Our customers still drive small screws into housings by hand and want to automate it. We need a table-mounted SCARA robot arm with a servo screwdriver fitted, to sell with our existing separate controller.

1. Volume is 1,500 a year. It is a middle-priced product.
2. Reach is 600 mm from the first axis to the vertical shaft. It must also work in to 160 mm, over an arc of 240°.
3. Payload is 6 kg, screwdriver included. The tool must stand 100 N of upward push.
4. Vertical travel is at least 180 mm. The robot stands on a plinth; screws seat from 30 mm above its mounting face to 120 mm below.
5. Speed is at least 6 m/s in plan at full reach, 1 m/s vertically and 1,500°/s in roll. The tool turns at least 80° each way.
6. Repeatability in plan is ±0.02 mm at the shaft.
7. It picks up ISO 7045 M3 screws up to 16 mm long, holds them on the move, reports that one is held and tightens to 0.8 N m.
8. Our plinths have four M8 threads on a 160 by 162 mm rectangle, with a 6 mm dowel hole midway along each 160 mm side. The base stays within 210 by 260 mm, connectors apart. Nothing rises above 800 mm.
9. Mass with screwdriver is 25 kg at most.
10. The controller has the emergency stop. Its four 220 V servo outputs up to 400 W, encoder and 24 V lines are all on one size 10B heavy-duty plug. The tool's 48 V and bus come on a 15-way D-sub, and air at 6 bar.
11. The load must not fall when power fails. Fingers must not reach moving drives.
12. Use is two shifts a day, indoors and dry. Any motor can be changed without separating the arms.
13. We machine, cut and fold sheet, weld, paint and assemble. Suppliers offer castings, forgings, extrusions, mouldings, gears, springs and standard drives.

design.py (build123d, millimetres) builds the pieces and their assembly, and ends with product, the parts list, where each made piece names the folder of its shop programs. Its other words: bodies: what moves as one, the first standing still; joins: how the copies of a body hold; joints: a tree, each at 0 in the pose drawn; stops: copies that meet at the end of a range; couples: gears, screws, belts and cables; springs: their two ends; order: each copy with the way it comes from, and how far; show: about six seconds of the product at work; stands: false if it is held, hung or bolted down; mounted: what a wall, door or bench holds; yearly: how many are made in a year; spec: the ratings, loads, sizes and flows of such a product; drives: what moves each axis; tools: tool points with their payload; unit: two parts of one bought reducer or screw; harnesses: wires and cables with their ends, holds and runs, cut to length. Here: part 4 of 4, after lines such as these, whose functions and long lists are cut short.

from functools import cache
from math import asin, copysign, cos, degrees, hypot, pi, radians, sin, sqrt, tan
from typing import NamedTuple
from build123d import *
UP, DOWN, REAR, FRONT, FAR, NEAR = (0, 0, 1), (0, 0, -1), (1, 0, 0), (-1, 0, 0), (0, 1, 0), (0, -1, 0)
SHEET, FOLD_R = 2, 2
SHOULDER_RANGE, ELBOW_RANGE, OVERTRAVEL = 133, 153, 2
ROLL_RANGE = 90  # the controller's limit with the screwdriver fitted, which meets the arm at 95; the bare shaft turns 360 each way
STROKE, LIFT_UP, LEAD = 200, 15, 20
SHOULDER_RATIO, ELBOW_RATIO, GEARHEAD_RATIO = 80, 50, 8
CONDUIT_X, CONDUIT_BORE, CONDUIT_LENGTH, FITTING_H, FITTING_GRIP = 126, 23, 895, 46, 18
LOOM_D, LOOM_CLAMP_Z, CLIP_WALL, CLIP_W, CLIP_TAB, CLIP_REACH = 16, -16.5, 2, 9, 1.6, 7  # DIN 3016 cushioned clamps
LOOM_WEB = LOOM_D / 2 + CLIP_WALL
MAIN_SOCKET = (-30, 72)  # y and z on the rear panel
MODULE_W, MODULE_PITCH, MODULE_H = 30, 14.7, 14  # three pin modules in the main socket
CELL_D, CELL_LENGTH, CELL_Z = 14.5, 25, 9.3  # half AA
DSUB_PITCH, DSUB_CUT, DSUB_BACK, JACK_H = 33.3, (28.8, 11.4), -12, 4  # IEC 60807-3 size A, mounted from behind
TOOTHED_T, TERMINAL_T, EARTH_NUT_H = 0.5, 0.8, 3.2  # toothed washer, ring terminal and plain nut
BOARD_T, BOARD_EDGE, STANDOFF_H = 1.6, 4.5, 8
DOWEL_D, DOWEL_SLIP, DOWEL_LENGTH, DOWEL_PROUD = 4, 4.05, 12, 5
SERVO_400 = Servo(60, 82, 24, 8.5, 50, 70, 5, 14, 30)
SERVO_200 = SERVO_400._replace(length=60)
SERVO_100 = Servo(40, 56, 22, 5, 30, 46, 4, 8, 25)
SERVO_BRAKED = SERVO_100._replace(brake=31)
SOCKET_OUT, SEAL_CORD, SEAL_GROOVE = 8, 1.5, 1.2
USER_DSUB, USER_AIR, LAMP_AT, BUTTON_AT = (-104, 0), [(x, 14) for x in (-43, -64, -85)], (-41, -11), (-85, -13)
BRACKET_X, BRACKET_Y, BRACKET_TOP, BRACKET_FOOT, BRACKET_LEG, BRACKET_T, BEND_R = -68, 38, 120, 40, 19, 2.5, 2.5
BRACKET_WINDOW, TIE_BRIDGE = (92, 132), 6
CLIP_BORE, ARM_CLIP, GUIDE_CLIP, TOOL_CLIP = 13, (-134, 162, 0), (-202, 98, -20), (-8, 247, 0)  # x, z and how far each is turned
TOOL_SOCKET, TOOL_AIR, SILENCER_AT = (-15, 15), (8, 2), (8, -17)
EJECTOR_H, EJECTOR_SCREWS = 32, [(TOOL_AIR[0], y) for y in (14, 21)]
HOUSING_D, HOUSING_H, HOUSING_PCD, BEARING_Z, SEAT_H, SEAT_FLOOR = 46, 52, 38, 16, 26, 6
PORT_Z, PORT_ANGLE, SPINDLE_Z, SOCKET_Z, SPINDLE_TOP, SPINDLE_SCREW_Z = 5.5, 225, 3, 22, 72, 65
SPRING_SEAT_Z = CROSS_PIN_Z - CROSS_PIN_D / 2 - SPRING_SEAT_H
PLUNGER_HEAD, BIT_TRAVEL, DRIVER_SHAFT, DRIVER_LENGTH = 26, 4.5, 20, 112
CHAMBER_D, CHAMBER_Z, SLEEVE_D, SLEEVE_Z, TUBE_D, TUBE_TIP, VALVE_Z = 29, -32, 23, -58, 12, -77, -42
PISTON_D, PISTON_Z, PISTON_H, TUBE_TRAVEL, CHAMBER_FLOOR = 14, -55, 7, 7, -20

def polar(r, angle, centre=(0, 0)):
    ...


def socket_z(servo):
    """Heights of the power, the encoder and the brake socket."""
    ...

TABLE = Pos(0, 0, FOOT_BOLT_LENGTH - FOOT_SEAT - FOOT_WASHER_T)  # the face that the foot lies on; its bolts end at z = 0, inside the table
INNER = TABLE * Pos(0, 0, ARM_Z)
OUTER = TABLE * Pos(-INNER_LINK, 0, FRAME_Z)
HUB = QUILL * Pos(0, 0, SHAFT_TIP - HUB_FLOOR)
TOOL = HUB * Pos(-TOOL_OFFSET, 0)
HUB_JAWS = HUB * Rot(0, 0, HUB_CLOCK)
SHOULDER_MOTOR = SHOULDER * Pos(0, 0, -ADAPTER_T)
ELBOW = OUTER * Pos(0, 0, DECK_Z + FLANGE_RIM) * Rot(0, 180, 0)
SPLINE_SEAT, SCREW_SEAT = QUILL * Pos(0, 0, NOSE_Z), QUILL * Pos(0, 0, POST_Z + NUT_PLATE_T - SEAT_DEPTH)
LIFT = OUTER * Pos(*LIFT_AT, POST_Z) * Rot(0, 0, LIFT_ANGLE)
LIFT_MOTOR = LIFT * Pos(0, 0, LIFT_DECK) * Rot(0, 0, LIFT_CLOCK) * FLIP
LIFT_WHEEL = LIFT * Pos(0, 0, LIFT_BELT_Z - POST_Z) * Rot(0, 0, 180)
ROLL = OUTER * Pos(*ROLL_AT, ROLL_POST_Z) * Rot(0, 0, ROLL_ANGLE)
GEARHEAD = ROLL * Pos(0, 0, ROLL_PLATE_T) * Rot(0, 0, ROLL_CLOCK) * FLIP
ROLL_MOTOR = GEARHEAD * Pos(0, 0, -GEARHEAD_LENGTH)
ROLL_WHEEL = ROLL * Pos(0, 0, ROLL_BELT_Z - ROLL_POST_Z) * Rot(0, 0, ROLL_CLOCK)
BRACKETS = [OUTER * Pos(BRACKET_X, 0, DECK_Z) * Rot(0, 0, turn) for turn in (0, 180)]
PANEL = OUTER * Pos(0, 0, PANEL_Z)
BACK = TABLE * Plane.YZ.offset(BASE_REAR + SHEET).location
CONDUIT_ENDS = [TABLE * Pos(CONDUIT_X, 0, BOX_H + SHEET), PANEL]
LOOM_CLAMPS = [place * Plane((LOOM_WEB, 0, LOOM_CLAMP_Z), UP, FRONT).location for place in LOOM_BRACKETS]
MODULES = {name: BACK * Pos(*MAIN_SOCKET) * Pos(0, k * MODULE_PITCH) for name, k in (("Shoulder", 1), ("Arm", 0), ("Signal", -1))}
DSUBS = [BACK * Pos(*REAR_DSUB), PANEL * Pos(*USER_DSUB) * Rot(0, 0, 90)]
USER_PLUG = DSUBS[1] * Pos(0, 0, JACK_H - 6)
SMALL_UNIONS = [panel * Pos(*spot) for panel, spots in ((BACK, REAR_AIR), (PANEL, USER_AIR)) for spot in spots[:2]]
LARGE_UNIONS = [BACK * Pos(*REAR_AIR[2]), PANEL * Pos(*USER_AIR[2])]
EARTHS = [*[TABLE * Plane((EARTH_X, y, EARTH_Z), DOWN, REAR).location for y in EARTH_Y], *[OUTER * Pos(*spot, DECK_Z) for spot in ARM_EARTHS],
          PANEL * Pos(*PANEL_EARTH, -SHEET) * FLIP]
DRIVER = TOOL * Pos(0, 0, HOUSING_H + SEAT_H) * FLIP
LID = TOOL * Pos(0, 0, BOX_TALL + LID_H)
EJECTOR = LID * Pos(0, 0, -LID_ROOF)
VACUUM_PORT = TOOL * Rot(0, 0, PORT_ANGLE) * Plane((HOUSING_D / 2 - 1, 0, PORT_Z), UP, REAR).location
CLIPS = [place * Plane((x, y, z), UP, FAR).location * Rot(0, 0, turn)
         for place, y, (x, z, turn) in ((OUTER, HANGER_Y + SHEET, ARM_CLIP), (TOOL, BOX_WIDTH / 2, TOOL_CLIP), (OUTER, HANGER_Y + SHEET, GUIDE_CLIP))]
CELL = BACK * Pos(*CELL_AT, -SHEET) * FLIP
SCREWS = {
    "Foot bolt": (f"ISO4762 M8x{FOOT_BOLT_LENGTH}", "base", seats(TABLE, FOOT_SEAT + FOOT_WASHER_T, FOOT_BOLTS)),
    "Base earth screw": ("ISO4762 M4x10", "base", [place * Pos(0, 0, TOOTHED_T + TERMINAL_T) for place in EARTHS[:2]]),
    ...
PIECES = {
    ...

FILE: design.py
    "Magnet": {"bought": "MAGNET 4x3"}, "Jack nut": {"bought": "ISO4032 M3"}, "Cell holder nut": {"bought": "ISO4032 M3"},
    "Motor seal": {"bought": f"ORING {SERVO_400.spigot}x{SEAL_CORD}"}, "Standoff": {"bought": f"STANDOFF M3x{STANDOFF_H}"}, "Clinch nut": {"bought": "CLINCH M4"},
    "Stud": {"bought": "STUD M4x10"}, "Stud nut": {"bought": "ISO10511 M4"}, "Dowel": {"bought": f"ISO2338 {DOWEL_D}x{DOWEL_LENGTH}"},
    "Foot washer": {"bought": "ISO7089 M8"}, "Washer": {"bought": "ISO7089 M4"}, "Cap screw": {"bought": "TAPPING 3.5x9.5"},
    **{name: {"bought": size} for name, (size, _, _) in SCREWS.items()},
}


def copies(*names):
    """Copies by name: a screw's name gives all of them, "Washer-1-4" a run, and any other name the only one."""
    found = []
    for name in names:
        piece, *run = name.split("-")
        first, last = (int(run[0]), int(run[-1])) if run else (1, len(SCREWS[piece][2]) if piece in SCREWS else 1)
        found += [name] if name.startswith("@") else [f"{piece}-{k}" for k in range(first, last + 1)]
    return found


def body(name, *names):
    return {name: copies(*names, *[screw for screw, (_, carrier, _) in SCREWS.items() if carrier == name])}


def point(place, x=0, y=0, z=0):
    return [round(v, 3) for v in (place * Pos(x, y, z)).position]


def way(place, direction=UP):
    return [round(a - b, 4) for a, b in zip((place * Pos(*direction)).position, place.position)]


def hinge(name, carrier, moves, place, limit=None):
    return {"name": name, "type": "hinge", "on": carrier, "moves": moves, "at": point(place), "axis": UP, **({"range": [-limit, limit]} if limit else {})}


def slide(name, carrier, moves, place, low, high):
    return {"name": name, "type": "slide", "on": carrier, "moves": moves, "at": point(place), "axis": UP, "range": [low, high]}


def put(side, travel, *names):
    return {"put": copies(*names), "from": side, "travel": travel}


def group(name, first, *steps):
    return {"group": name, "steps": [{"put": copies(*first)}, *steps]}


def motor(name):
    return f"{name} stator", f"{name} rotor", f"{name} encoder"


def reducer(name):
    return f"{name} flexspline", f"{name} crossed rollers", f"{name} circular spline"


def motor_group(name, number, place, *adapter):
    return group(f"{name.lower()} motor", motor(name), put(way(place, REAR), 30, f"Key-{number}"), put(way(place), 40, f"Motor seal-{number}"), *adapter,
                 put(way(place), 60, f"{name} wave generator"), put(way(place), 40, f"Generator washer-{number}"), put(way(place), 40, f"{name} generator screw"))


def loom_anchor(k):
    """The steps that fit the bracket and the clamp under conduit fitting k."""
    return (put(DOWN, 30, f"@loom bracket {k}"), put(DOWN, 30, f"Stud nut-{2 * k - 1}-{2 * k}"), put(FRONT, 12, f"Loom clamp-{k}"), put(FRONT, 40, f"Stud nut-{4 + k}"))


ORDER = [
    {"put": ["Base-1"]}, put(UP, 30, "Dowel-1"), put(UP, 30, "Shoulder stop screw"),
    group("shoulder gear", reducer("Shoulder"), put(DOWN, 20, "Shoulder spline seal"), put(DOWN, 20, "Shoulder flange"), put(DOWN, 30, "Shoulder spline screw")),
    # The arm lies on its back for these steps, and the base is lowered onto its pilot and dowel
    group("inner arm", ["Inner arm"], put(DOWN, 50, "Shoulder ring seal"), put(DOWN, 50, "@shoulder gear"), put(DOWN, 70, "Shoulder ring screw"),
          put(DOWN, 20, "Arm lid", "Buffer-1"), put(DOWN, 40, "Arm lid screw", "Buffer screw")),
    put(UP, 40, "@inner arm"), put(DOWN, 190, "Shoulder flange screw"),
    # The motor goes in through the base's floor; its wave generator passes the flange and enters the flexspline at the open end
    motor_group("Shoulder", 1, SHOULDER_MOTOR, put(UP, 40, "Motor adapter"), put(DOWN, 120, "Shoulder motor screw"), put(UP, 30, "Adapter seal")),
    put(DOWN, 200, "@shoulder motor"), put(DOWN, 190, "Adapter screw"),
    put(UP, 30, "Elbow ring seal", "Stop boss"), put(UP, 30, "Elbow stop screw"),
    put(UP, 20, *reducer("Elbow")), put(UP, 40, "Elbow ring screw"), put(UP, 20, "Elbow spline seal"),
    group("elbow buffer", ["Buffer pin"], put(UP, 30, "Elbow buffer"), put(UP, 30, "Buffer tyre")),
    group("frame", ["Outer frame"], put(DOWN, 30, "@elbow buffer"), put(DOWN, 40, "Frame stop screw"), put(UP, 50, "Elbow flange"), put(UP, 50, "Elbow flange screw")),
    put(UP, 50, "@frame"), put(UP, 50, "Elbow spline screw"),
    # The wave generator's major axis is turned to the reliefs in the flange before the motor is lowered
    motor_group("Elbow", 2, ELBOW), put(UP, 70, "@elbow motor"), put(UP, 110, "Elbow motor screw"),
    put(UP, 110, "Spline nut bearing", "Spline nut"), put(UP, 60, "Spline bearing screw"), put(UP, 50, "Spline pulley"), put(UP, 50, "Spline pulley screw"),
    group("roll pulley", ["Roll pulley"], put(DOWN, 20, "Guide ring-3"), put(UP, 10, "Guide ring-4"), put(DOWN, 20, "Pulley bearing outer", "Pulley bearing inner")),
    group("roll drive", ["Gearhead", "Gearhead sun", "Gearhead carrier"], put(UP, 40, *motor("Roll")), put(UP, 90, "Roll motor screw"), put(DOWN, 40, "Roll plate"),
          put(way(GEARHEAD, REAR), 30, "Sun set screw"), put(DOWN, 40, "Gearhead screw"), put(way(GEARHEAD, REAR), 30, "Roll key"),
          put(DOWN, 30, "@roll pulley"), put(way(ROLL_WHEEL, REAR), 40, "Roll set screw"),
          {"put": ["Roll belt-1"], "path": [[5 * v for v in way(ROLL, REAR)], [0, 0, -40]]}, put(DOWN, 40, "Bearing bridge"), put(DOWN, 50, "Bridge screw")),
    group("screw nut", ["Nut plate"], put(UP, 30, "Screw nut bearing", "Screw nut"), put(UP, 50, "Screw bearing screw"), put(DOWN, 20, "Screw pulley"), put(DOWN, 30, "Screw pulley screw")),
    group("lift pulley", ["Lift pulley"], put(DOWN, 10, "Guide ring-1"), put(UP, 10, "Guide ring-2")),
    group("lift drive", ["Lift bracket"], put(UP, 40, *motor("Lift"), "Brake", "Brake disc"), put(UP, 120, "Lift motor screw"), put(way(LIFT_WHEEL, REAR), 30, "Lift key"),
          put(DOWN, 40, "@lift pulley"), put(way(LIFT_WHEEL, REAR), 40, "Lift set screw"),
          {"put": ["Lift belt-1"], "path": [[5 * v for v in way(LIFT, REAR)], [0, 0, -30]]}),
    # Each drive comes down with its belt round its pulley; the nuts' pulleys have no rims, and slip into the loops endwise
    put(UP, 170, "@roll drive"), put(UP, 150, "Washer-5-8"), put(UP, 150, "Roll plate screw"), put(UP, 170, "@lift drive"), put(UP, 40, "@screw nut"),
    # The shaft enters grooved end first and pushes the keeper sleeves out of both nuts; the screw nut spins as it passes
    put(DOWN, 370, "Spline shaft"), put(UP, 60, "Nut plate screw"), put(UP, 120, "Washer-1-4"), put(UP, 120, "Lift bracket screw"),
    put(DOWN, 70, "Lift bumper-1"), put(UP, 220, "Lift bumper-2"),
    put(DOWN, 120, "Shroud"), put(DOWN, 60, "Shroud screw"), put(DOWN, 50, "Stop collar-1"), put(FAR, 30, "Collar screw-1"),
    # The upper collar goes on before the cover, whose cap closes over it
    put(UP, 30, "Stop collar-2"), put(UP, 10, "Circlip"), put(FAR, 30, "Collar screw-2"),
    put(UP, 170, "Arm board"), put(UP, 170, "Arm board screw"),
    group("far bracket", ["Panel bracket-1"], put(DOWN, 10, "Clinch nut-1-2")), group("near bracket", ["Panel bracket-2"], put(DOWN, 10, "Clinch nut-3-4")),
    put(UP, 170, "@far bracket"), put(UP, 170, "@near bracket"), put(UP, 170, "Bracket screw"),
    put(UP, 280, "Rim"),
    # The loom is built and tested on the bench between the top plate and the user panel. Its arm end is fitted first, and its base end stays free
    *[group(f"loom bracket {k}", [f"Loom bracket-{k}"], put(REAR, 20, f"Stud-{4 + k}")) for k in (1, 2)],
    group("top plate", ["Top plate"], put(UP, 30, "Conduit fitting-1", "Stud-1-2"), put(DOWN, 30, "Conduit nut-1"), *loom_anchor(1)),
    group("user panel", ["User panel"], put(DOWN, 10, "Clinch nut-5-8"), put(UP, 30, "Conduit fitting-2", "Stud-3-4", "Earth stud"), put(DOWN, 30, "Conduit nut-2"),
          *loom_anchor(2), put(DOWN, 20, "Earth washer-5"), put(DOWN, 20, "Earth nut-1"), put(DOWN, 20, "Earth nut-2"),
          put(UP, 30, "Small union-3-4", "Large union-2", "Brake button", "Lamp"), put(DOWN, 30, "Panel nut-3-4", "Panel nut-6-7", "Lamp nut", "User socket-2"),
          put(UP, 20, "Jack post-3-4"), put(DOWN, 20, "Jack nut-3-4")),
    put(UP, 40, "@user panel"), put(UP, 60, "User panel screw"), put(UP, 170, "Earth washer-3-4"), put(UP, 170, "Earth screw"),
    group("cover", ["Cover"], put(UP, 50, "Cap"), put(DOWN, 180, "Cap screw-1-2")), group("cable bracket", ["Cable bracket"], put(NEAR, 20, "Stud-7", "Stud-9")),
    # The conduit is held straight up and the cover is threaded down it: the hatch passes the top plate. Only then is the conduit arched over to the base
    put(UP, CONDUIT_LENGTH + 400, "@cover"), put(UP, 40, "@cable bracket"), put(UP, 40, "Cover screw"),
    put(UP, 30, "@top plate"), put(UP, 30, "Top plate screw"),
    group("bottom plate", ["Bottom plate"], put(DOWN, 20, "Standoff-1-4"), put(UP, 20, "Battery board"), put(UP, 20, "Battery board screw")),
    put(DOWN, 40, "@bottom plate"), put(DOWN, 30, "Bottom plate screw"), put(REAR, 70, "Earth washer-1-2"), put(REAR, 70, "Base earth screw"),
    group("rear panel", ["Rear panel"], put(FRONT, 10, "Clinch nut-9-12"), put(REAR, 30, "Main socket", "Small union-1-2", "Large union-1"),
          put(FRONT, 30, "Panel nut-1-2", "Panel nut-5", "User socket-1"), put(REAR, 60, "Main socket screw", "Jack post-1-2"),
          put(FRONT, 20, "Jack nut-1-2", "Cell holder"), put(REAR, 20, "Cell holder screw"), put(FRONT, 20, "Cell holder nut-1-2", "Backup cell"),
          *[put(FRONT, 40, f"{name} module") for name in MODULES]),
    put(REAR, 40, "@rear panel"), put(REAR, 30, "Rear panel screw"), put(UP, 30, "Foot washer-1-4"), put(UP, 40, "Foot bolt"),
    group("plunger", ["Plunger"], put(DOWN, 10, "Magnet")),
    group("spindle", ["Spindle"], put(DOWN, 30, "Spindle bearing outer-2", "Spindle bearing inner-2"), put(DOWN, 30, "Spindle bearing outer-1", "Spindle bearing inner-1"),
          put(UP, 60, "@plunger"), put(UP, 60, "Bit spring"), put(UP, 30, "Spring seat"), put(FAR, 20, "Cross pin")),
    group("nozzle", ["Nozzle sleeve"], put(UP, 60, "Suction tube"), put(UP, 40, "Tube spring"), put(UP, 30, "Nozzle seal-2"), put(UP, 30, "Vacuum chamber"),
          put(UP, 20, "Nozzle seal-1"), put(REAR, 20, "Bleed valve")),
    group("tool lid", ["Tool lid"], put(DOWN, 30, "Ejector"), put(UP, 20, "Ejector screw", "Air fitting seal"), put(UP, 30, "Air fitting", "Silencer", "Tool socket")),
    group("tool box", ["Tool box"], put(NEAR, 20, "Stud-8")),
    group("tool", ["Offset plate"], put(UP, 20, "Dowel-2"), put(UP, 20, "Spindle housing", "Tool hub"), put(DOWN, 20, "Housing screw"), put(UP, 50, "Hub screw"),
          put(way(VACUUM_PORT), 20, "Air elbow"), put(UP, 60, "Spindle seal"),
          put(UP, 60, "@spindle"), put(UP, 40, "Thrust shaft washer", "Thrust housing washer"), put(UP, 40, "Motor seat"), put(UP, 40, "Seat screw"),
          put(UP, 40, "Driver motor", "Driver rotor"), put(UP, 130, "Driver screw"), put(REAR, 25, "Spindle set screw"), put(DOWN, 30, "Bit"), put(DOWN, 80, "@nozzle"),
          put(UP, 200, "Tool column"), put(DOWN, 90, "Column screw"), put(UP, 40, "@tool lid"), put(UP, 40, "Lid screw"),
          put(FRONT, 80, "@tool box"), put(NEAR, 20, "Box screw-1-3"), put(FAR, 20, "Box screw-4-6")),
    put(DOWN, 340, "@tool"), put(way(HUB_JAWS, FRONT), 30, "Hub set screw"), put(way(HUB_JAWS, FAR), 30, "Hub clamp screw"),
    put(UP, 30, "User plug", "Tool plug"), put(UP, 50, "Plug screw"), put(FAR, 20, "Cable clip-1-3"), put(FAR, 20, "Stud nut-7-9"),
]


# Supply, all but the user line's and the air from the controller through the main socket. It holds the fuses and overload trips, and its stop button cuts drives and brake output.
#   220 V three-phase and earth, one drive for each motor: shoulder 2.6 A (7.8 peak), elbow 1.6 A (4.7), lift and roll 0.9 A (2.7)
#   5 V, 0.35 A: four serial absolute encoders, by way of the battery board, where a 3.6 V cell keeps their count
#   24 V, 0.35 A: lift brake (controller output or release button) and lamp (controller output), by way of the arm board
#   48 V DC, 1.2 A (3 peak) on two pairs of the user line, CAN bus and an enable that the stop button cuts: the screwdriver, whose drive is in its motor
#   24 V and one input on the user line: the vacuum switch, which tells that a screw is held; 6 bar from the station's valve on the 6 mm air line
# Each harness has its own module of the main socket, numbered from pin 1. Signal cables are twisted in pairs, pins 1 and 2, 3 and 4, and so on.
# Screens: the shoulder motor cable's is crimped with its PE core, the user and tool cables' go to their shells, and the trunk's to a screw of each board.
# In the conduit the motors' wires lie loose and greased, and all insulation is thin-walled, so that the loom fills under half of the bore and can twist.
# Earth runs from the main socket to the base, from the base to the frame, and from the frame to the user panel, one wire to a terminal.

def encoder_pins(axis):
    return "+5V", "GND", f"DATA{axis}_A", f"DATA{axis}_B", "BACKUP", "GND"


ARM_LINES = (*[net for axis in (2, 3, 4) for net in encoder_pins(axis)[2:4]], "+24V", "0V", "BRAKE", "LAMP", "SCREEN")
CONTROL_PINS, TRUNK_PINS = (*encoder_pins(1)[:4], *ARM_LINES), ("+5V", "GND", "BACKUP", "GND", *ARM_LINES)
DRIVER_PINS, SWITCH_PINS = ("TOOL_48V", "TOOL_0V", "TOOL_48V", "TOOL_0V", "CAN_H", "CAN_L", "ENABLE"), ("VACUUM", "IO_24V", "IO_0V")
TOOL_PINS = (*DRIVER_PINS, *SWITCH_PINS)
USER_PINS = (*TOOL_PINS, *[f"USER{k}" for k in range(len(TOOL_PINS) + 1, 16)])
COLOURS = ("red", "black", "blue", "white", "orange", "grey", "green", "yellow", "violet", "pink", "brown")
SERVOS = {1: ("Shoulder", SHOULDER_MOTOR, SERVO_400, 2.6), 2: ("Elbow", ELBOW, SERVO_200, 1.6), 3: ("Lift", LIFT_MOTOR, SERVO_BRAKED, 0.9), 4: ("Roll", ROLL_MOTOR, SERVO_100, 0.9)}
AMPS = {"+5V": 0.35, "GND": 0.35, "+24V": 0.3, "0V": 0.35, "BRAKE": 0.3, "COIL": 0.3, "TOOL_48V": 0.6, "TOOL_0V": 0.6, "SCREEN": 0}
CONDUIT_WAY = [(133, 292), (139, 370), (130, 449), (105, 528), (60, 585), (-42, 634), (-120, 642), (-193, 618), (-251, 579), (-295, 522)]


def end(copy, by, place, spot, out, row=REAR, **more):
    return {"on": copy, "by": by, "at": point(place, *spot), "out": way(place, out), "row": way(place, row), **more}


def servo_plug(axis, part):
    name, place, servo, _ = SERVOS[axis]
    k = ("stator", "encoder").index(part)
    return end(f"{name} {part}-1", f"Micro-Fit 2x{2 + k}", place, (servo.side / 2 + SOCKET_OUT, 0, socket_z(servo)[k]), REAR, FAR, keyed="by the length of its lead")


def header(board, number, **more):
    return {"board": f"{board} board-1", "ref": f"J{number}", "keyed": "by the colour of its housing", **more}


def module(name, pins):
    return end("Main socket-1", f"heavy-duty {pins}", MODULES[name], (0, 0, -MODULE_H), DOWN, drawn=f"{name} module-1", fitted_in_place=True, keyed="by its number of pins")


def user_socket(k, panel):
    return end(f"{panel} panel-1", "D-sub 15", DSUBS[k - 1], (0, 0, DSUB_BACK), DOWN, drawn=f"User socket-{k}", fitted_in_place=True)


def hold(copy, place, z, along=UP, **more):
    return {"by": copy, "at": point(place, z=z), "along": way(place, along), **more}


def via(place, *spots):
    return [point(place, *spot) for spot in spots]


def wires(nets, a, b, size="AWG26", first=1):
    return [[net, f"{a}.{first + k}", f"{b}.{k + 1}", f"{size} {COLOURS[k % len(COLOURS)]}", AMPS.get(net, 0.05)] for k, net in enumerate(nets)]


def signal_cable(nets, a, b, kind="PTFE robot cable"):
    return {"kind": f"{len(nets)}x0.14 screened twisted-pair {kind}", "from": a, "to": b,
            "cores": [[net, str(k + 1), str(k + 1), COLOURS[k % len(COLOURS)], AMPS.get(net, 0.05)] for k, net in enumerate(nets)]}


def motor_cores(axis, first=1):
    cores = [(f"U{axis}", "red"), (f"V{axis}", "white"), (f"W{axis}", "black"), ("PE", "green-yellow")]
    return [[net, str(first + k), str(k + 1), colour, SERVOS[axis][3] * (net != "PE")] for k, (net, colour) in enumerate(cores)]


def motor_wires(axis, to, first=1):
    return [[net, f"main.{a}", f"{to}.{b}", f"AWG22 flex PTFE 600 V {colour}", amps] for net, a, b, colour, amps in motor_cores(axis, first)]


def sleeved(*run):
    return {"via": list(run), "cover": "sleeve"}


def earth(copy, k, out, z=TOOTHED_T, **more):
    return end(copy, "ring M4", EARTHS[k], (0, 0, z), out, UP, **more)


def hose(d, a, b, colour="black"):
    return {"kind": f"{colour} PU hose {d}x{ {4: 2.5, 6: 4}[d]}", "d": d, "from": a, "to": b}


def lead(name, after, nets, a, b, length, points, size="AWG26"):
    """Twisted wires from one end to another."""
    return {"name": name, "after": after, "ends": {"a": a, "b": b}, "runs": [{"via": ["a", length, *points, "b"], "cover": "twisted"}], "wires": wires(nets, "a", "b", size)}


FLOORED = "Bottom plate screw-1"  # from here on the base is wired through its rear window
ARCHED = "Top plate screw-1"  # the loom's base end is fixed here, after the cover has gone over it
EARTH_WIRE = "1.5 mm2 flex green-yellow"
LOOM_NECK = FITTING_GRIP + SHEET - LOOM_CLAMP_Z  # straight from each clamp into its fitting
UNIONS = {f"air {k}": end(copy, "fitting", place, (0, 0, -16), DOWN)
          for k, (copy, place) in enumerate(zip(copies("Small union-1-4", "Large union-1-2"), SMALL_UNIONS + LARGE_UNIONS), 1)}
HARNESSES = [
    lead("Elbow encoder", "Arm board screw-1", encoder_pins(2), header("Arm", 2), servo_plug(2, "encoder"), 92, via(OUTER, (-70, -16, 88))),
    lead("Lift encoder", "Arm board screw-1", encoder_pins(3), header("Arm", 3), servo_plug(3, "encoder"), 142, via(OUTER, (-103, -3, 80), (-116, 0, 140))),
    lead("Roll encoder", "Arm board screw-1", encoder_pins(4), header("Arm", 4), servo_plug(4, "encoder"), 147, via(OUTER, (-108, -15, 80), (-126, -14, 150))),
    lead("Brake", "Arm board screw-1", ("COIL", "0V"), header("Arm", 5),
         end("Brake-1", "Micro-Fit 2x1", LIFT_MOTOR, (SERVO_BRAKED.side / 2 + SOCKET_OUT, 0, socket_z(SERVO_BRAKED)[2]), REAR, FAR),
         112, via(OUTER, (-99, 5, 80), (-110, 9, 126)), "AWG24"),
    {"name": "Panel", "after": "Bracket screw-1",
     "ends": {"board": header("Arm", 6), "button": end("Brake button-1", "solder", PANEL, (*BUTTON_AT, -16), DOWN, pitch=4),
              "lamp": end("Lamp-1", "solder", PANEL, (*LAMP_AT, -18), DOWN, pitch=5)},
     "holds": {"fork": {"at": point(OUTER, -84, -12, 110), "along": UP}},
     "runs": [["board", 77, "fork"], ["fork", 110, *via(OUTER, (-112, -12, 142)), "button"], ["fork", 125, *via(OUTER, (-72, -30, 128), (-44, -32, 140)), "lamp"]],
     "wires": wires(("+24V", "COIL"), "board", "button") + wires(("LAMP", "0V"), "board", "lamp", first=3)},
    {"name": "Arm", "after": "User panel screw-1",
     "ends": {"main": module("Arm", 12), "battery": header("Battery", 2, after=FLOORED), "board": header("Arm", 1), **UNIONS,
              "elbow": servo_plug(2, "stator"), "lift": servo_plug(3, "stator"), "roll": servo_plug(4, "stator"),
              "user 1": user_socket(1, "Rear"), "user 2": user_socket(2, "User"),
              "earth 1": earth("Base earth screw-1", 0, REAR, after=FLOORED), "earth 2": earth("Earth screw-1", 2, NEAR)},
     "holds": {"base": hold("Conduit fitting-1", CONDUIT_ENDS[0], FITTING_GRIP, after=ARCHED), "arm": hold("Conduit fitting-2", CONDUIT_ENDS[1], FITTING_GRIP, DOWN),
               "clamp 1": hold("Loom clamp-1", LOOM_CLAMPS[0], LOOM_WEB, REAR, after=ARCHED), "clamp 2": hold("Loom clamp-2", LOOM_CLAMPS[1], LOOM_WEB, FRONT),
               **{f"tie {k}": {"tie": f"Panel bracket-{k}", "at": point(place, 0, BRACKET_Y - r, BRACKET_WINDOW[0] - TIE_BRIDGE / 2), "along": FRONT}
                  for k, place, r in zip((1, 2), BRACKETS, (4.5, 3))}},
     "runs": [
         {"via": ["base", CONDUIT_LENGTH, *[point(TABLE, x, 0, z) for x, z in CONDUIT_WAY], "arm"], "cover": f"conduit {CONDUIT_BORE}"},
         ["clamp 1", LOOM_NECK, "base"], ["arm", LOOM_NECK, "clamp 2"],
         sleeved("main", 112, *via(TABLE, (108, -28, 80), (112, -12, 108)), "clamp 1"),
         ["battery", 128, *via(TABLE, (106, 0, 80)), "clamp 1"],
         ["user 1", 128, *via(TABLE, (112, 24, 58), (110, 14, 90)), "clamp 1"],
         ["earth 1", 85, *via(TABLE, (110, 0, 94)), "clamp 1"],
         ["air 1", 83, *via(TABLE, (120, 8, 96)), "clamp 1"], ["air 2", 88, *via(TABLE, (118, 24, 96)), "clamp 1"], ["air 5", 105, *via(TABLE, (114, 40, 92), (118, 16, 110)), "clamp 1"],
         sleeved("clamp 2", 148, *via(OUTER, (-28, 10, 134), (-58, 16, 120), (-68, 8, 94)), "elbow"),
         sleeved("clamp 2", 105, *via(OUTER, (-26, 20, 130)), "tie 1", 66, "lift"), ["tie 1", 112, *via(OUTER, (-86, 28, 98), (-88, 26, 66), (-96, 26, 40)), "earth 2"],
         sleeved("clamp 2", 105, *via(OUTER, (-26, -20, 130)), "tie 2", 90, "roll"),
         ["clamp 2", 162, *via(OUTER, (-32, -6, 128), (-72, -8, 104)), "board"],
         ["clamp 2", 152, *via(OUTER, (-20, 0, 134), (-56, 0, 130), (-92, 0, 142)), "user 2"],
         *[["clamp 2", length, *via(OUTER, (x / 2, 0.6 * y, 140)), f"air {k}"] for k, length, (x, y) in zip((3, 4, 6), (80, 95, 130), USER_AIR)]],
     "wires": [["PE", "earth 1.1", "earth 2.1", EARTH_WIRE], *motor_wires(2, "elbow"), *motor_wires(3, "lift", 5), *motor_wires(4, "roll", 9)],
     "cables": [signal_cable(TRUNK_PINS, "battery", "board"), signal_cable(USER_PINS, "user 1", "user 2"),
                hose(4, "air 1", "air 3"), hose(4, "air 2", "air 4"), hose(6, "air 5", "air 6")]},
    {"name": "Panel earth", "after": "User panel screw-1",
     "ends": {"panel": earth("Earth stud-1", 4, FAR, TOOTHED_T + EARTH_NUT_H), "frame": earth("Earth screw-2", 3, FRONT)},
     "holds": {"tie": {"tie": "Panel bracket-2", "at": point(BRACKETS[1], 0, BRACKET_Y + BRACKET_T + 1.6, BRACKET_WINDOW[0] - TIE_BRIDGE / 2), "along": FRONT}},
     "runs": [["panel", 85, *via(OUTER, (-61, -31, 160), (-56, -44, 132)), "tie", 130, point(OUTER, -116, -52, 80), "frame"]],
     "wires": [["PE", "panel.1", "frame.1", EARTH_WIRE]]},
    {"name": "Shoulder motor", "after": ARCHED, "ends": {"main": module("Shoulder", 6), "motor": servo_plug(1, "stator")},
     "runs": [["main", 140, *via(TABLE, (104, -40, 84), (80, -24, 76)), "motor"]], "cables": [{"kind": "4x0.75 screened robot cable 600 V", "from": "main", "to": "motor", "cores": motor_cores(1)}]},
    lead("Shoulder encoder", FLOORED, encoder_pins(1), header("Battery", 3), servo_plug(1, "encoder"), 55, via(TABLE, (68, -12, 46))),
    lead("Cell", FLOORED, ("CELL", "GND"), {"board": "Battery board-1", "ref": "BT1"}, end("Cell holder-1", "solder", CELL, (15, 0, CELL_Z + 2.5), UP, FAR, pitch=6),
         190, via(TABLE, (76, 40, 60), (78, 46, 112), (110, 44, 126))),
    lead("Signals", FLOORED, CONTROL_PINS, header("Battery", 1), module("Signal", 17), 105, via(TABLE, (88, -30, 50), (110, -34, 58))),
    {"name": "Earth", "after": FLOORED,
     "ends": {"main": end("Main socket-1", "ferrule", BACK * Pos(*MAIN_SOCKET), (0, -28, -MODULE_H), DOWN),
              "base": earth("Base earth screw-2", 1, NEAR)},
     "runs": [["main", 125, *via(TABLE, (112, -44, 50), (102, -56, 104)), "base"]], "wires": [["PE", "main.PE", "base.1", EARTH_WIRE]]},
    {"name": "Driver", "after": "Lid screw-1",
     "ends": {"socket": end("Tool socket-1", "solder", LID, (*TOOL_SOCKET, -12), DOWN, pitch=1.3), "motor": end("Driver motor-1", "lead", DRIVER, (0, 0, -DRIVER_LENGTH), DOWN),
              "switch": end("Ejector-1", "lead", EJECTOR, (TOOL_AIR[0], 18, -EJECTOR_H), DOWN)},
     "runs": [{"via": ["socket", 80, "motor"], "cover": "twisted"}, ["socket", 70, point(EJECTOR, -4, 20, -EJECTOR_H - 16), "switch"]],
     "wires": wires(DRIVER_PINS, "socket", "motor", "AWG24") + wires(SWITCH_PINS, "socket", "switch", first=len(DRIVER_PINS) + 1)},
    {"name": "Vacuum", "after": "Lid screw-1",
     "ends": {"ejector": end("Ejector-1", "fitting", EJECTOR, (TOOL_AIR[0], -8, -EJECTOR_H), DOWN), "nozzle": end("Air elbow-1", "fitting", VACUUM_PORT, (14, 0, 6), REAR, FAR)},
     "holds": {"tie": {"tie": "Driver motor-1", "at": point(TOOL, *polar(17.6, PORT_ANGLE), 160), "along": DOWN}},
     "runs": [["ejector", 83, "tie", 143, point(TOOL, *polar(28, PORT_ANGLE), 90), "nozzle"]], "cables": [hose(4, "ejector", "nozzle")]},

    {"name": "Tool",
     "ends": {"panel": end("User socket-2", "D-sub 15", USER_PLUG, (0, 0, 42), UP, drawn="User plug-1"),
              "driver": end("Tool socket-1", "M17 12", LID, (*TOOL_SOCKET, 61), UP, drawn="Tool plug-1"),
              "air": end("Large union-2", "fitting", LARGE_UNIONS[1], (0, 0, 13), UP), "ejector": end("Air fitting-1", "fitting", LID, (*TOOL_AIR, 29), UP)},
     "holds": {"arm": hold("Cable clip-1", CLIPS[0], CLIP_BORE / 2 + CLIP_WALL, FRONT), "tool": hold("Cable clip-2", CLIPS[1], CLIP_BORE / 2 + CLIP_WALL, REAR),
               "guide": hold("Cable clip-3", CLIPS[2], CLIP_BORE / 2 + CLIP_WALL, REAR)},
     "runs": [["panel", 167, *via(PANEL, (-114, 34, 70)), "arm"], ["air", 187, *via(PANEL, (-80, 24, 52), (-112, 54, 56)), "arm"],
              {"via": ["arm", 150, *via(OUTER, (-137, 77, 102), (-168, 77, 76)), "guide",
                       540, *via(OUTER, (-215, 125, 155), (-205, 185, 70), (-320, 120, -10)), "tool"], "cover": "spiral"},
              ["tool", 175, *via(LID, (-20, 56, 50), (-18, 38, 86)), "driver"], ["tool", 195, *via(LID, (-26, 40, 45), (-12, 14, 88), (5, 2, 62)), "ejector"]],
     "cables": [signal_cable(TOOL_PINS, "panel", "driver", "robot cable"), hose(6, "air", "ejector", "purple")]},
]

product = {
    "name": "SCARA robot, 600 mm, with servo screwdriver",
    "yearly": 1500,
    "pieces": PIECES,
    "bodies": {
        **body("base", "Base"),
        **body("shoulder rotor", "Shoulder rotor", "Shoulder wave generator", "Key-1", "Generator washer-1"),
        **body("inner arm", "Inner arm", "Arm lid", "Buffer-1", "Stop boss", "Shoulder flexspline", "Shoulder ring seal", "Elbow flexspline", "Elbow ring seal"),
        **body("outer arm", "Outer frame", "Elbow flange", "Elbow stator", "Elbow encoder", "Elbow circular spline", "Elbow crossed rollers", "Elbow spline seal", "Motor seal-2",
               "Shroud", "Nut plate", "Spline nut bearing", "Screw nut bearing", "Lift bracket", "Lift stator", "Lift encoder", "Lift belt", "Brake",
               "Roll plate", "Gearhead", "Roll stator", "Roll encoder", "Roll belt", "Washer-1-8", "Earth washer-3-5", "Arm board", "Panel bracket-1-2", "Clinch nut-1-8",
               "Rim", "Cover", "Cap", "Cap screw-1-2", "User panel", "Conduit fitting-2", "Conduit nut-2", "User socket-2", "Jack post-3-4", "Jack nut-3-4", "User plug",
               "Small union-3-4", "Large union-2", "Brake button", "Panel nut-3-4", "Panel nut-6-7", "Lamp", "Lamp nut", "Cable bracket", "Cable clip-1", "Cable clip-3",
               "Buffer pin", "Elbow buffer", "Buffer tyre", "Bearing bridge", "Pulley bearing outer", "Earth stud", "Earth nut-1-2", "Stud-9", "Stud nut-9",
               "Loom bracket-2", "Loom clamp-2", "Stud-3-4", "Stud-6-7", "Stud nut-3-4", "Stud nut-6-7"),
        **body("elbow rotor", "Elbow rotor", "Elbow wave generator", "Key-2", "Generator washer-2"),
        **body("spline nut", "Spline nut", "Spline pulley", "Lift bumper-1"),
        **body("roll pulley", "Gearhead carrier", "Roll key", "Roll pulley", "Guide ring-3-4", "Pulley bearing inner"),
        **body("roll rotor", "Roll rotor", "Gearhead sun"),
        **body("screw nut", "Screw nut", "Screw pulley", "Lift bumper-2"),
        **body("lift rotor", "Lift rotor", "Lift pulley", "Guide ring-1-2", "Brake disc", "Lift key"),
        **body("shaft", "Spline shaft", "Stop collar-1-2", "Tool hub", "Offset plate", "Tool column", "Tool box", "Tool lid", "Spindle housing",
               "Spindle bearing outer-1-2", "Thrust housing washer", "Motor seat", "Driver motor", "Vacuum chamber", "Nozzle sleeve", "Tube spring",
               "Bleed valve", "Air elbow", "Ejector", "Air fitting", "Silencer", "Tool socket", "Tool plug", "Cable clip-2", "Stud-8", "Stud nut-8",
               "Circlip", "Dowel-2", "Spindle seal", "Nozzle seal-1-2", "Air fitting seal"),
        **body("spindle", "Spindle", "Driver rotor", "Spindle bearing inner-1-2", "Thrust shaft washer", "Bit spring", "Spring seat", "Cross pin"),
        **body("bit", "Plunger", "Magnet", "Bit"),
        **body("suction tube", "Suction tube"),
    },
    "joins": [
        *[[name, "Bottom plate-1", "press"] for name in copies("Standoff-1-4")],
        *[[f"Stud-{k}", sheet, "press"]
          for k, sheet in enumerate(copies("Top plate", "Top plate", "User panel", "User panel", "Loom bracket-1-2", "Cable bracket", "Tool box", "Cable bracket"), 1)],
        ["Earth stud-1", "User panel-1", "press"], ["Pulley bearing inner-1", "Roll pulley-1", "press"],
        ["Elbow buffer-1", "Buffer pin-1", "press"], ["Buffer tyre-1", "Elbow buffer-1", "press"],
        *[[nut, sheet, "press"] for run, sheet in (("1-2", "Panel bracket-1"), ("3-4", "Panel bracket-2"), ("5-8", "User panel-1"), ("9-12", "Rear panel-1"))
          for nut in copies(f"Clinch nut-{run}")],
        *[[("Lift pulley-1", "Roll pulley-1")[k // 2], f"Guide ring-{k + 1}", "stake"] for k in range(4)],
        *[[name, "Spline shaft-1", "clamp"] for name in copies("Stop collar-1-2", "Tool hub")],
        *[[name, "Spindle-1", "press"] for name in copies("Spindle bearing inner-1-2")],
        *[[name, "Spindle housing-1", "press"] for name in copies("Spindle bearing outer-1-2")],
        ["Dowel-1", "Base-1", "press"], ["Dowel-2", "Offset plate-1", "press"], ["Spindle seal-1", "Spindle housing-1", "press"], ["Spring seat-1", "Spindle-1", "glue"],
        ["Lift bumper-1", "Spline nut-1", "glue"], ["Lift bumper-2", "Screw nut-1", "glue"], ["Circlip-1", "Spline shaft-1", "snap"],
        ["Backup cell-1", "Cell holder-1", "snap"], ["Cross pin-1", "Spindle-1", "press"], ["Magnet-1", "Plunger-1", "glue"], ["Bit-1", "Magnet-1", "magnet"],
    ],
    "joints": [
        hinge("shoulder", "base", "inner arm", INNER, SHOULDER_RANGE),
        hinge("elbow", "inner arm", "outer arm", OUTER, ELBOW_RANGE),
        hinge("roll", "outer arm", "spline nut", SPLINE_SEAT, ROLL_RANGE),
        slide("lift", "spline nut", "shaft", SPLINE_SEAT, LIFT_UP - STROKE, LIFT_UP),
        hinge("shoulder rotor", "base", "shoulder rotor", SHOULDER_MOTOR),
        hinge("elbow rotor", "outer arm", "elbow rotor", ELBOW),
        hinge("roll pulley", "outer arm", "roll pulley", GEARHEAD),
        hinge("roll rotor", "outer arm", "roll rotor", ROLL_MOTOR),
        hinge("screw nut", "outer arm", "screw nut", SCREW_SEAT),
        hinge("lift rotor", "outer arm", "lift rotor", LIFT_MOTOR),
        hinge("spindle", "shaft", "spindle", TOOL * Pos(0, 0, BEARING_Z + 8)),
        slide("bit", "spindle", "bit", TOOL * Pos(0, 0, SOCKET_Z), 0, BIT_TRAVEL),
        slide("suction tube", "shaft", "suction tube", TOOL * Pos(0, 0, PISTON_Z), 0, TUBE_TRAVEL),
    ],
    "stops": [
        {"joint": "bit", "at": 0, "between": ["Plunger-1", "Spindle-1"]},
        {"joint": "bit", "at": BIT_TRAVEL, "between": ["Plunger-1", "Spring seat-1"]},
        {"joint": "suction tube", "at": 0, "between": ["Suction tube-1", "Nozzle sleeve-1"]},
        {"joint": "suction tube", "at": TUBE_TRAVEL, "between": ["Suction tube-1", "Vacuum chamber-1"]},
    ],
    "couples": [
        {"follows": "shoulder rotor", "drive": "shoulder", "ratio": -SHOULDER_RATIO, "between": ["Shoulder wave generator-1", "Shoulder flexspline-1"], "unit": True},
        {"follows": "elbow rotor", "drive": "elbow", "ratio": ELBOW_RATIO, "between": ["Elbow wave generator-1", "Elbow flexspline-1"], "unit": True},
        {"follows": "roll pulley", "drive": "roll", "between": ["Roll pulley-1", "Spline pulley-1"], "belt": "Roll belt-1"},
        {"follows": "roll rotor", "drive": "roll pulley", "ratio": GEARHEAD_RATIO, "between": ["Gearhead sun-1", "Gearhead carrier-1"], "unit": True},
        # The screw nut also turns one to one with the roll, so that the shaft keeps its height
        {"follows": "screw nut", "drive": "lift", "ratio": -360 / LEAD, "between": ["Screw nut-1", "Spline shaft-1"], "unit": True},
        {"follows": "lift rotor", "drive": "screw nut", "between": ["Lift pulley-1", "Screw pulley-1"], "belt": "Lift belt-1"},
    ],
    "springs": [
        {"copy": "Bit spring-1", "from": ["spindle", point(TOOL, z=SPRING_SEAT_Z)], "to": ["bit", point(TOOL, z=PLUNGER_HEAD)]},
        {"copy": "Tube spring-1", "from": ["shaft", point(TOOL, z=CHAMBER_FLOOR)], "to": ["suction tube", point(TOOL, z=PISTON_Z + PISTON_H)]},
    ],
    "drives": [
        {"joint": "shoulder", "by": ["Shoulder stator-1", "Shoulder rotor-1"], "rated": 63, "peak": 137, "speed": 375},
        {"joint": "elbow", "by": ["Elbow stator-1", "Elbow rotor-1"], "rated": 24, "peak": 56, "speed": 600},
        {"joint": "lift", "by": ["Lift stator-1", "Lift rotor-1"], "rated": 130, "peak": 390, "speed": 1100, "brake": True, "with": "roll"},
        {"joint": "roll", "by": ["Roll stator-1", "Roll rotor-1"], "rated": 4.5, "peak": 13, "speed": 1875},
        {"joint": "spindle", "by": ["Driver motor-1", "Driver rotor-1"], "rated": 0.4, "peak": 1, "speed": 6000},
    ],
    "tools": [{"on": "Tool hub-1", "at": point(HUB), "payload_kg": 6}],  # the rating includes the screwdriver
    "harnesses": HARNESSES,
    "order": ORDER,
    "show": [
        {"move": {"shoulder": -45, "elbow": -60, "roll": 40}, "seconds": 1},
        {"move": {"lift": -36}, "seconds": 0.4},
        {"move": {"lift": 10}, "seconds": 0.4},
        {"move": {"shoulder": 35, "elbow": 95, "roll": -45}, "seconds": 1.5},
        {"move": {"lift": -32}, "seconds": 0.4},
        {"move": {"lift": -40, "spindle": 1440, "suction tube": 6, "bit": 3.5}, "seconds": 1, "steady": True},
        {"move": {"lift": 0, "suction tube": 0, "bit": 0}, "seconds": 0.4},
        {"move": {"shoulder": 0, "elbow": 0, "roll": 0}, "seconds": 1},
    ],
    "stands": False,
    "mounted": copies("Base", "Foot bolt"),  # the bolts go into the table, which also has two dowels
    "spec": {
        "grams": 22000,  # 20 kg of robot, and an estimate of 2 kg for the screwdriver
        "loads": [{"on": "Tool hub-1", "newtons": 100, "way": UP, "at": point(HUB)}],
        "flows": [{"of": "air", "bar": 6, "in": point(LID, *TOOL_AIR, 27), "out": point(LID, *SILENCER_AT, 28), "bore": 2},
                  {"of": "air", "bar": 0.8, "in": point(TOOL, z=TUBE_TIP + 1), "out": point(VACUUM_PORT, 13, 0, 6), "bore": 1}],  # suction
    },
}
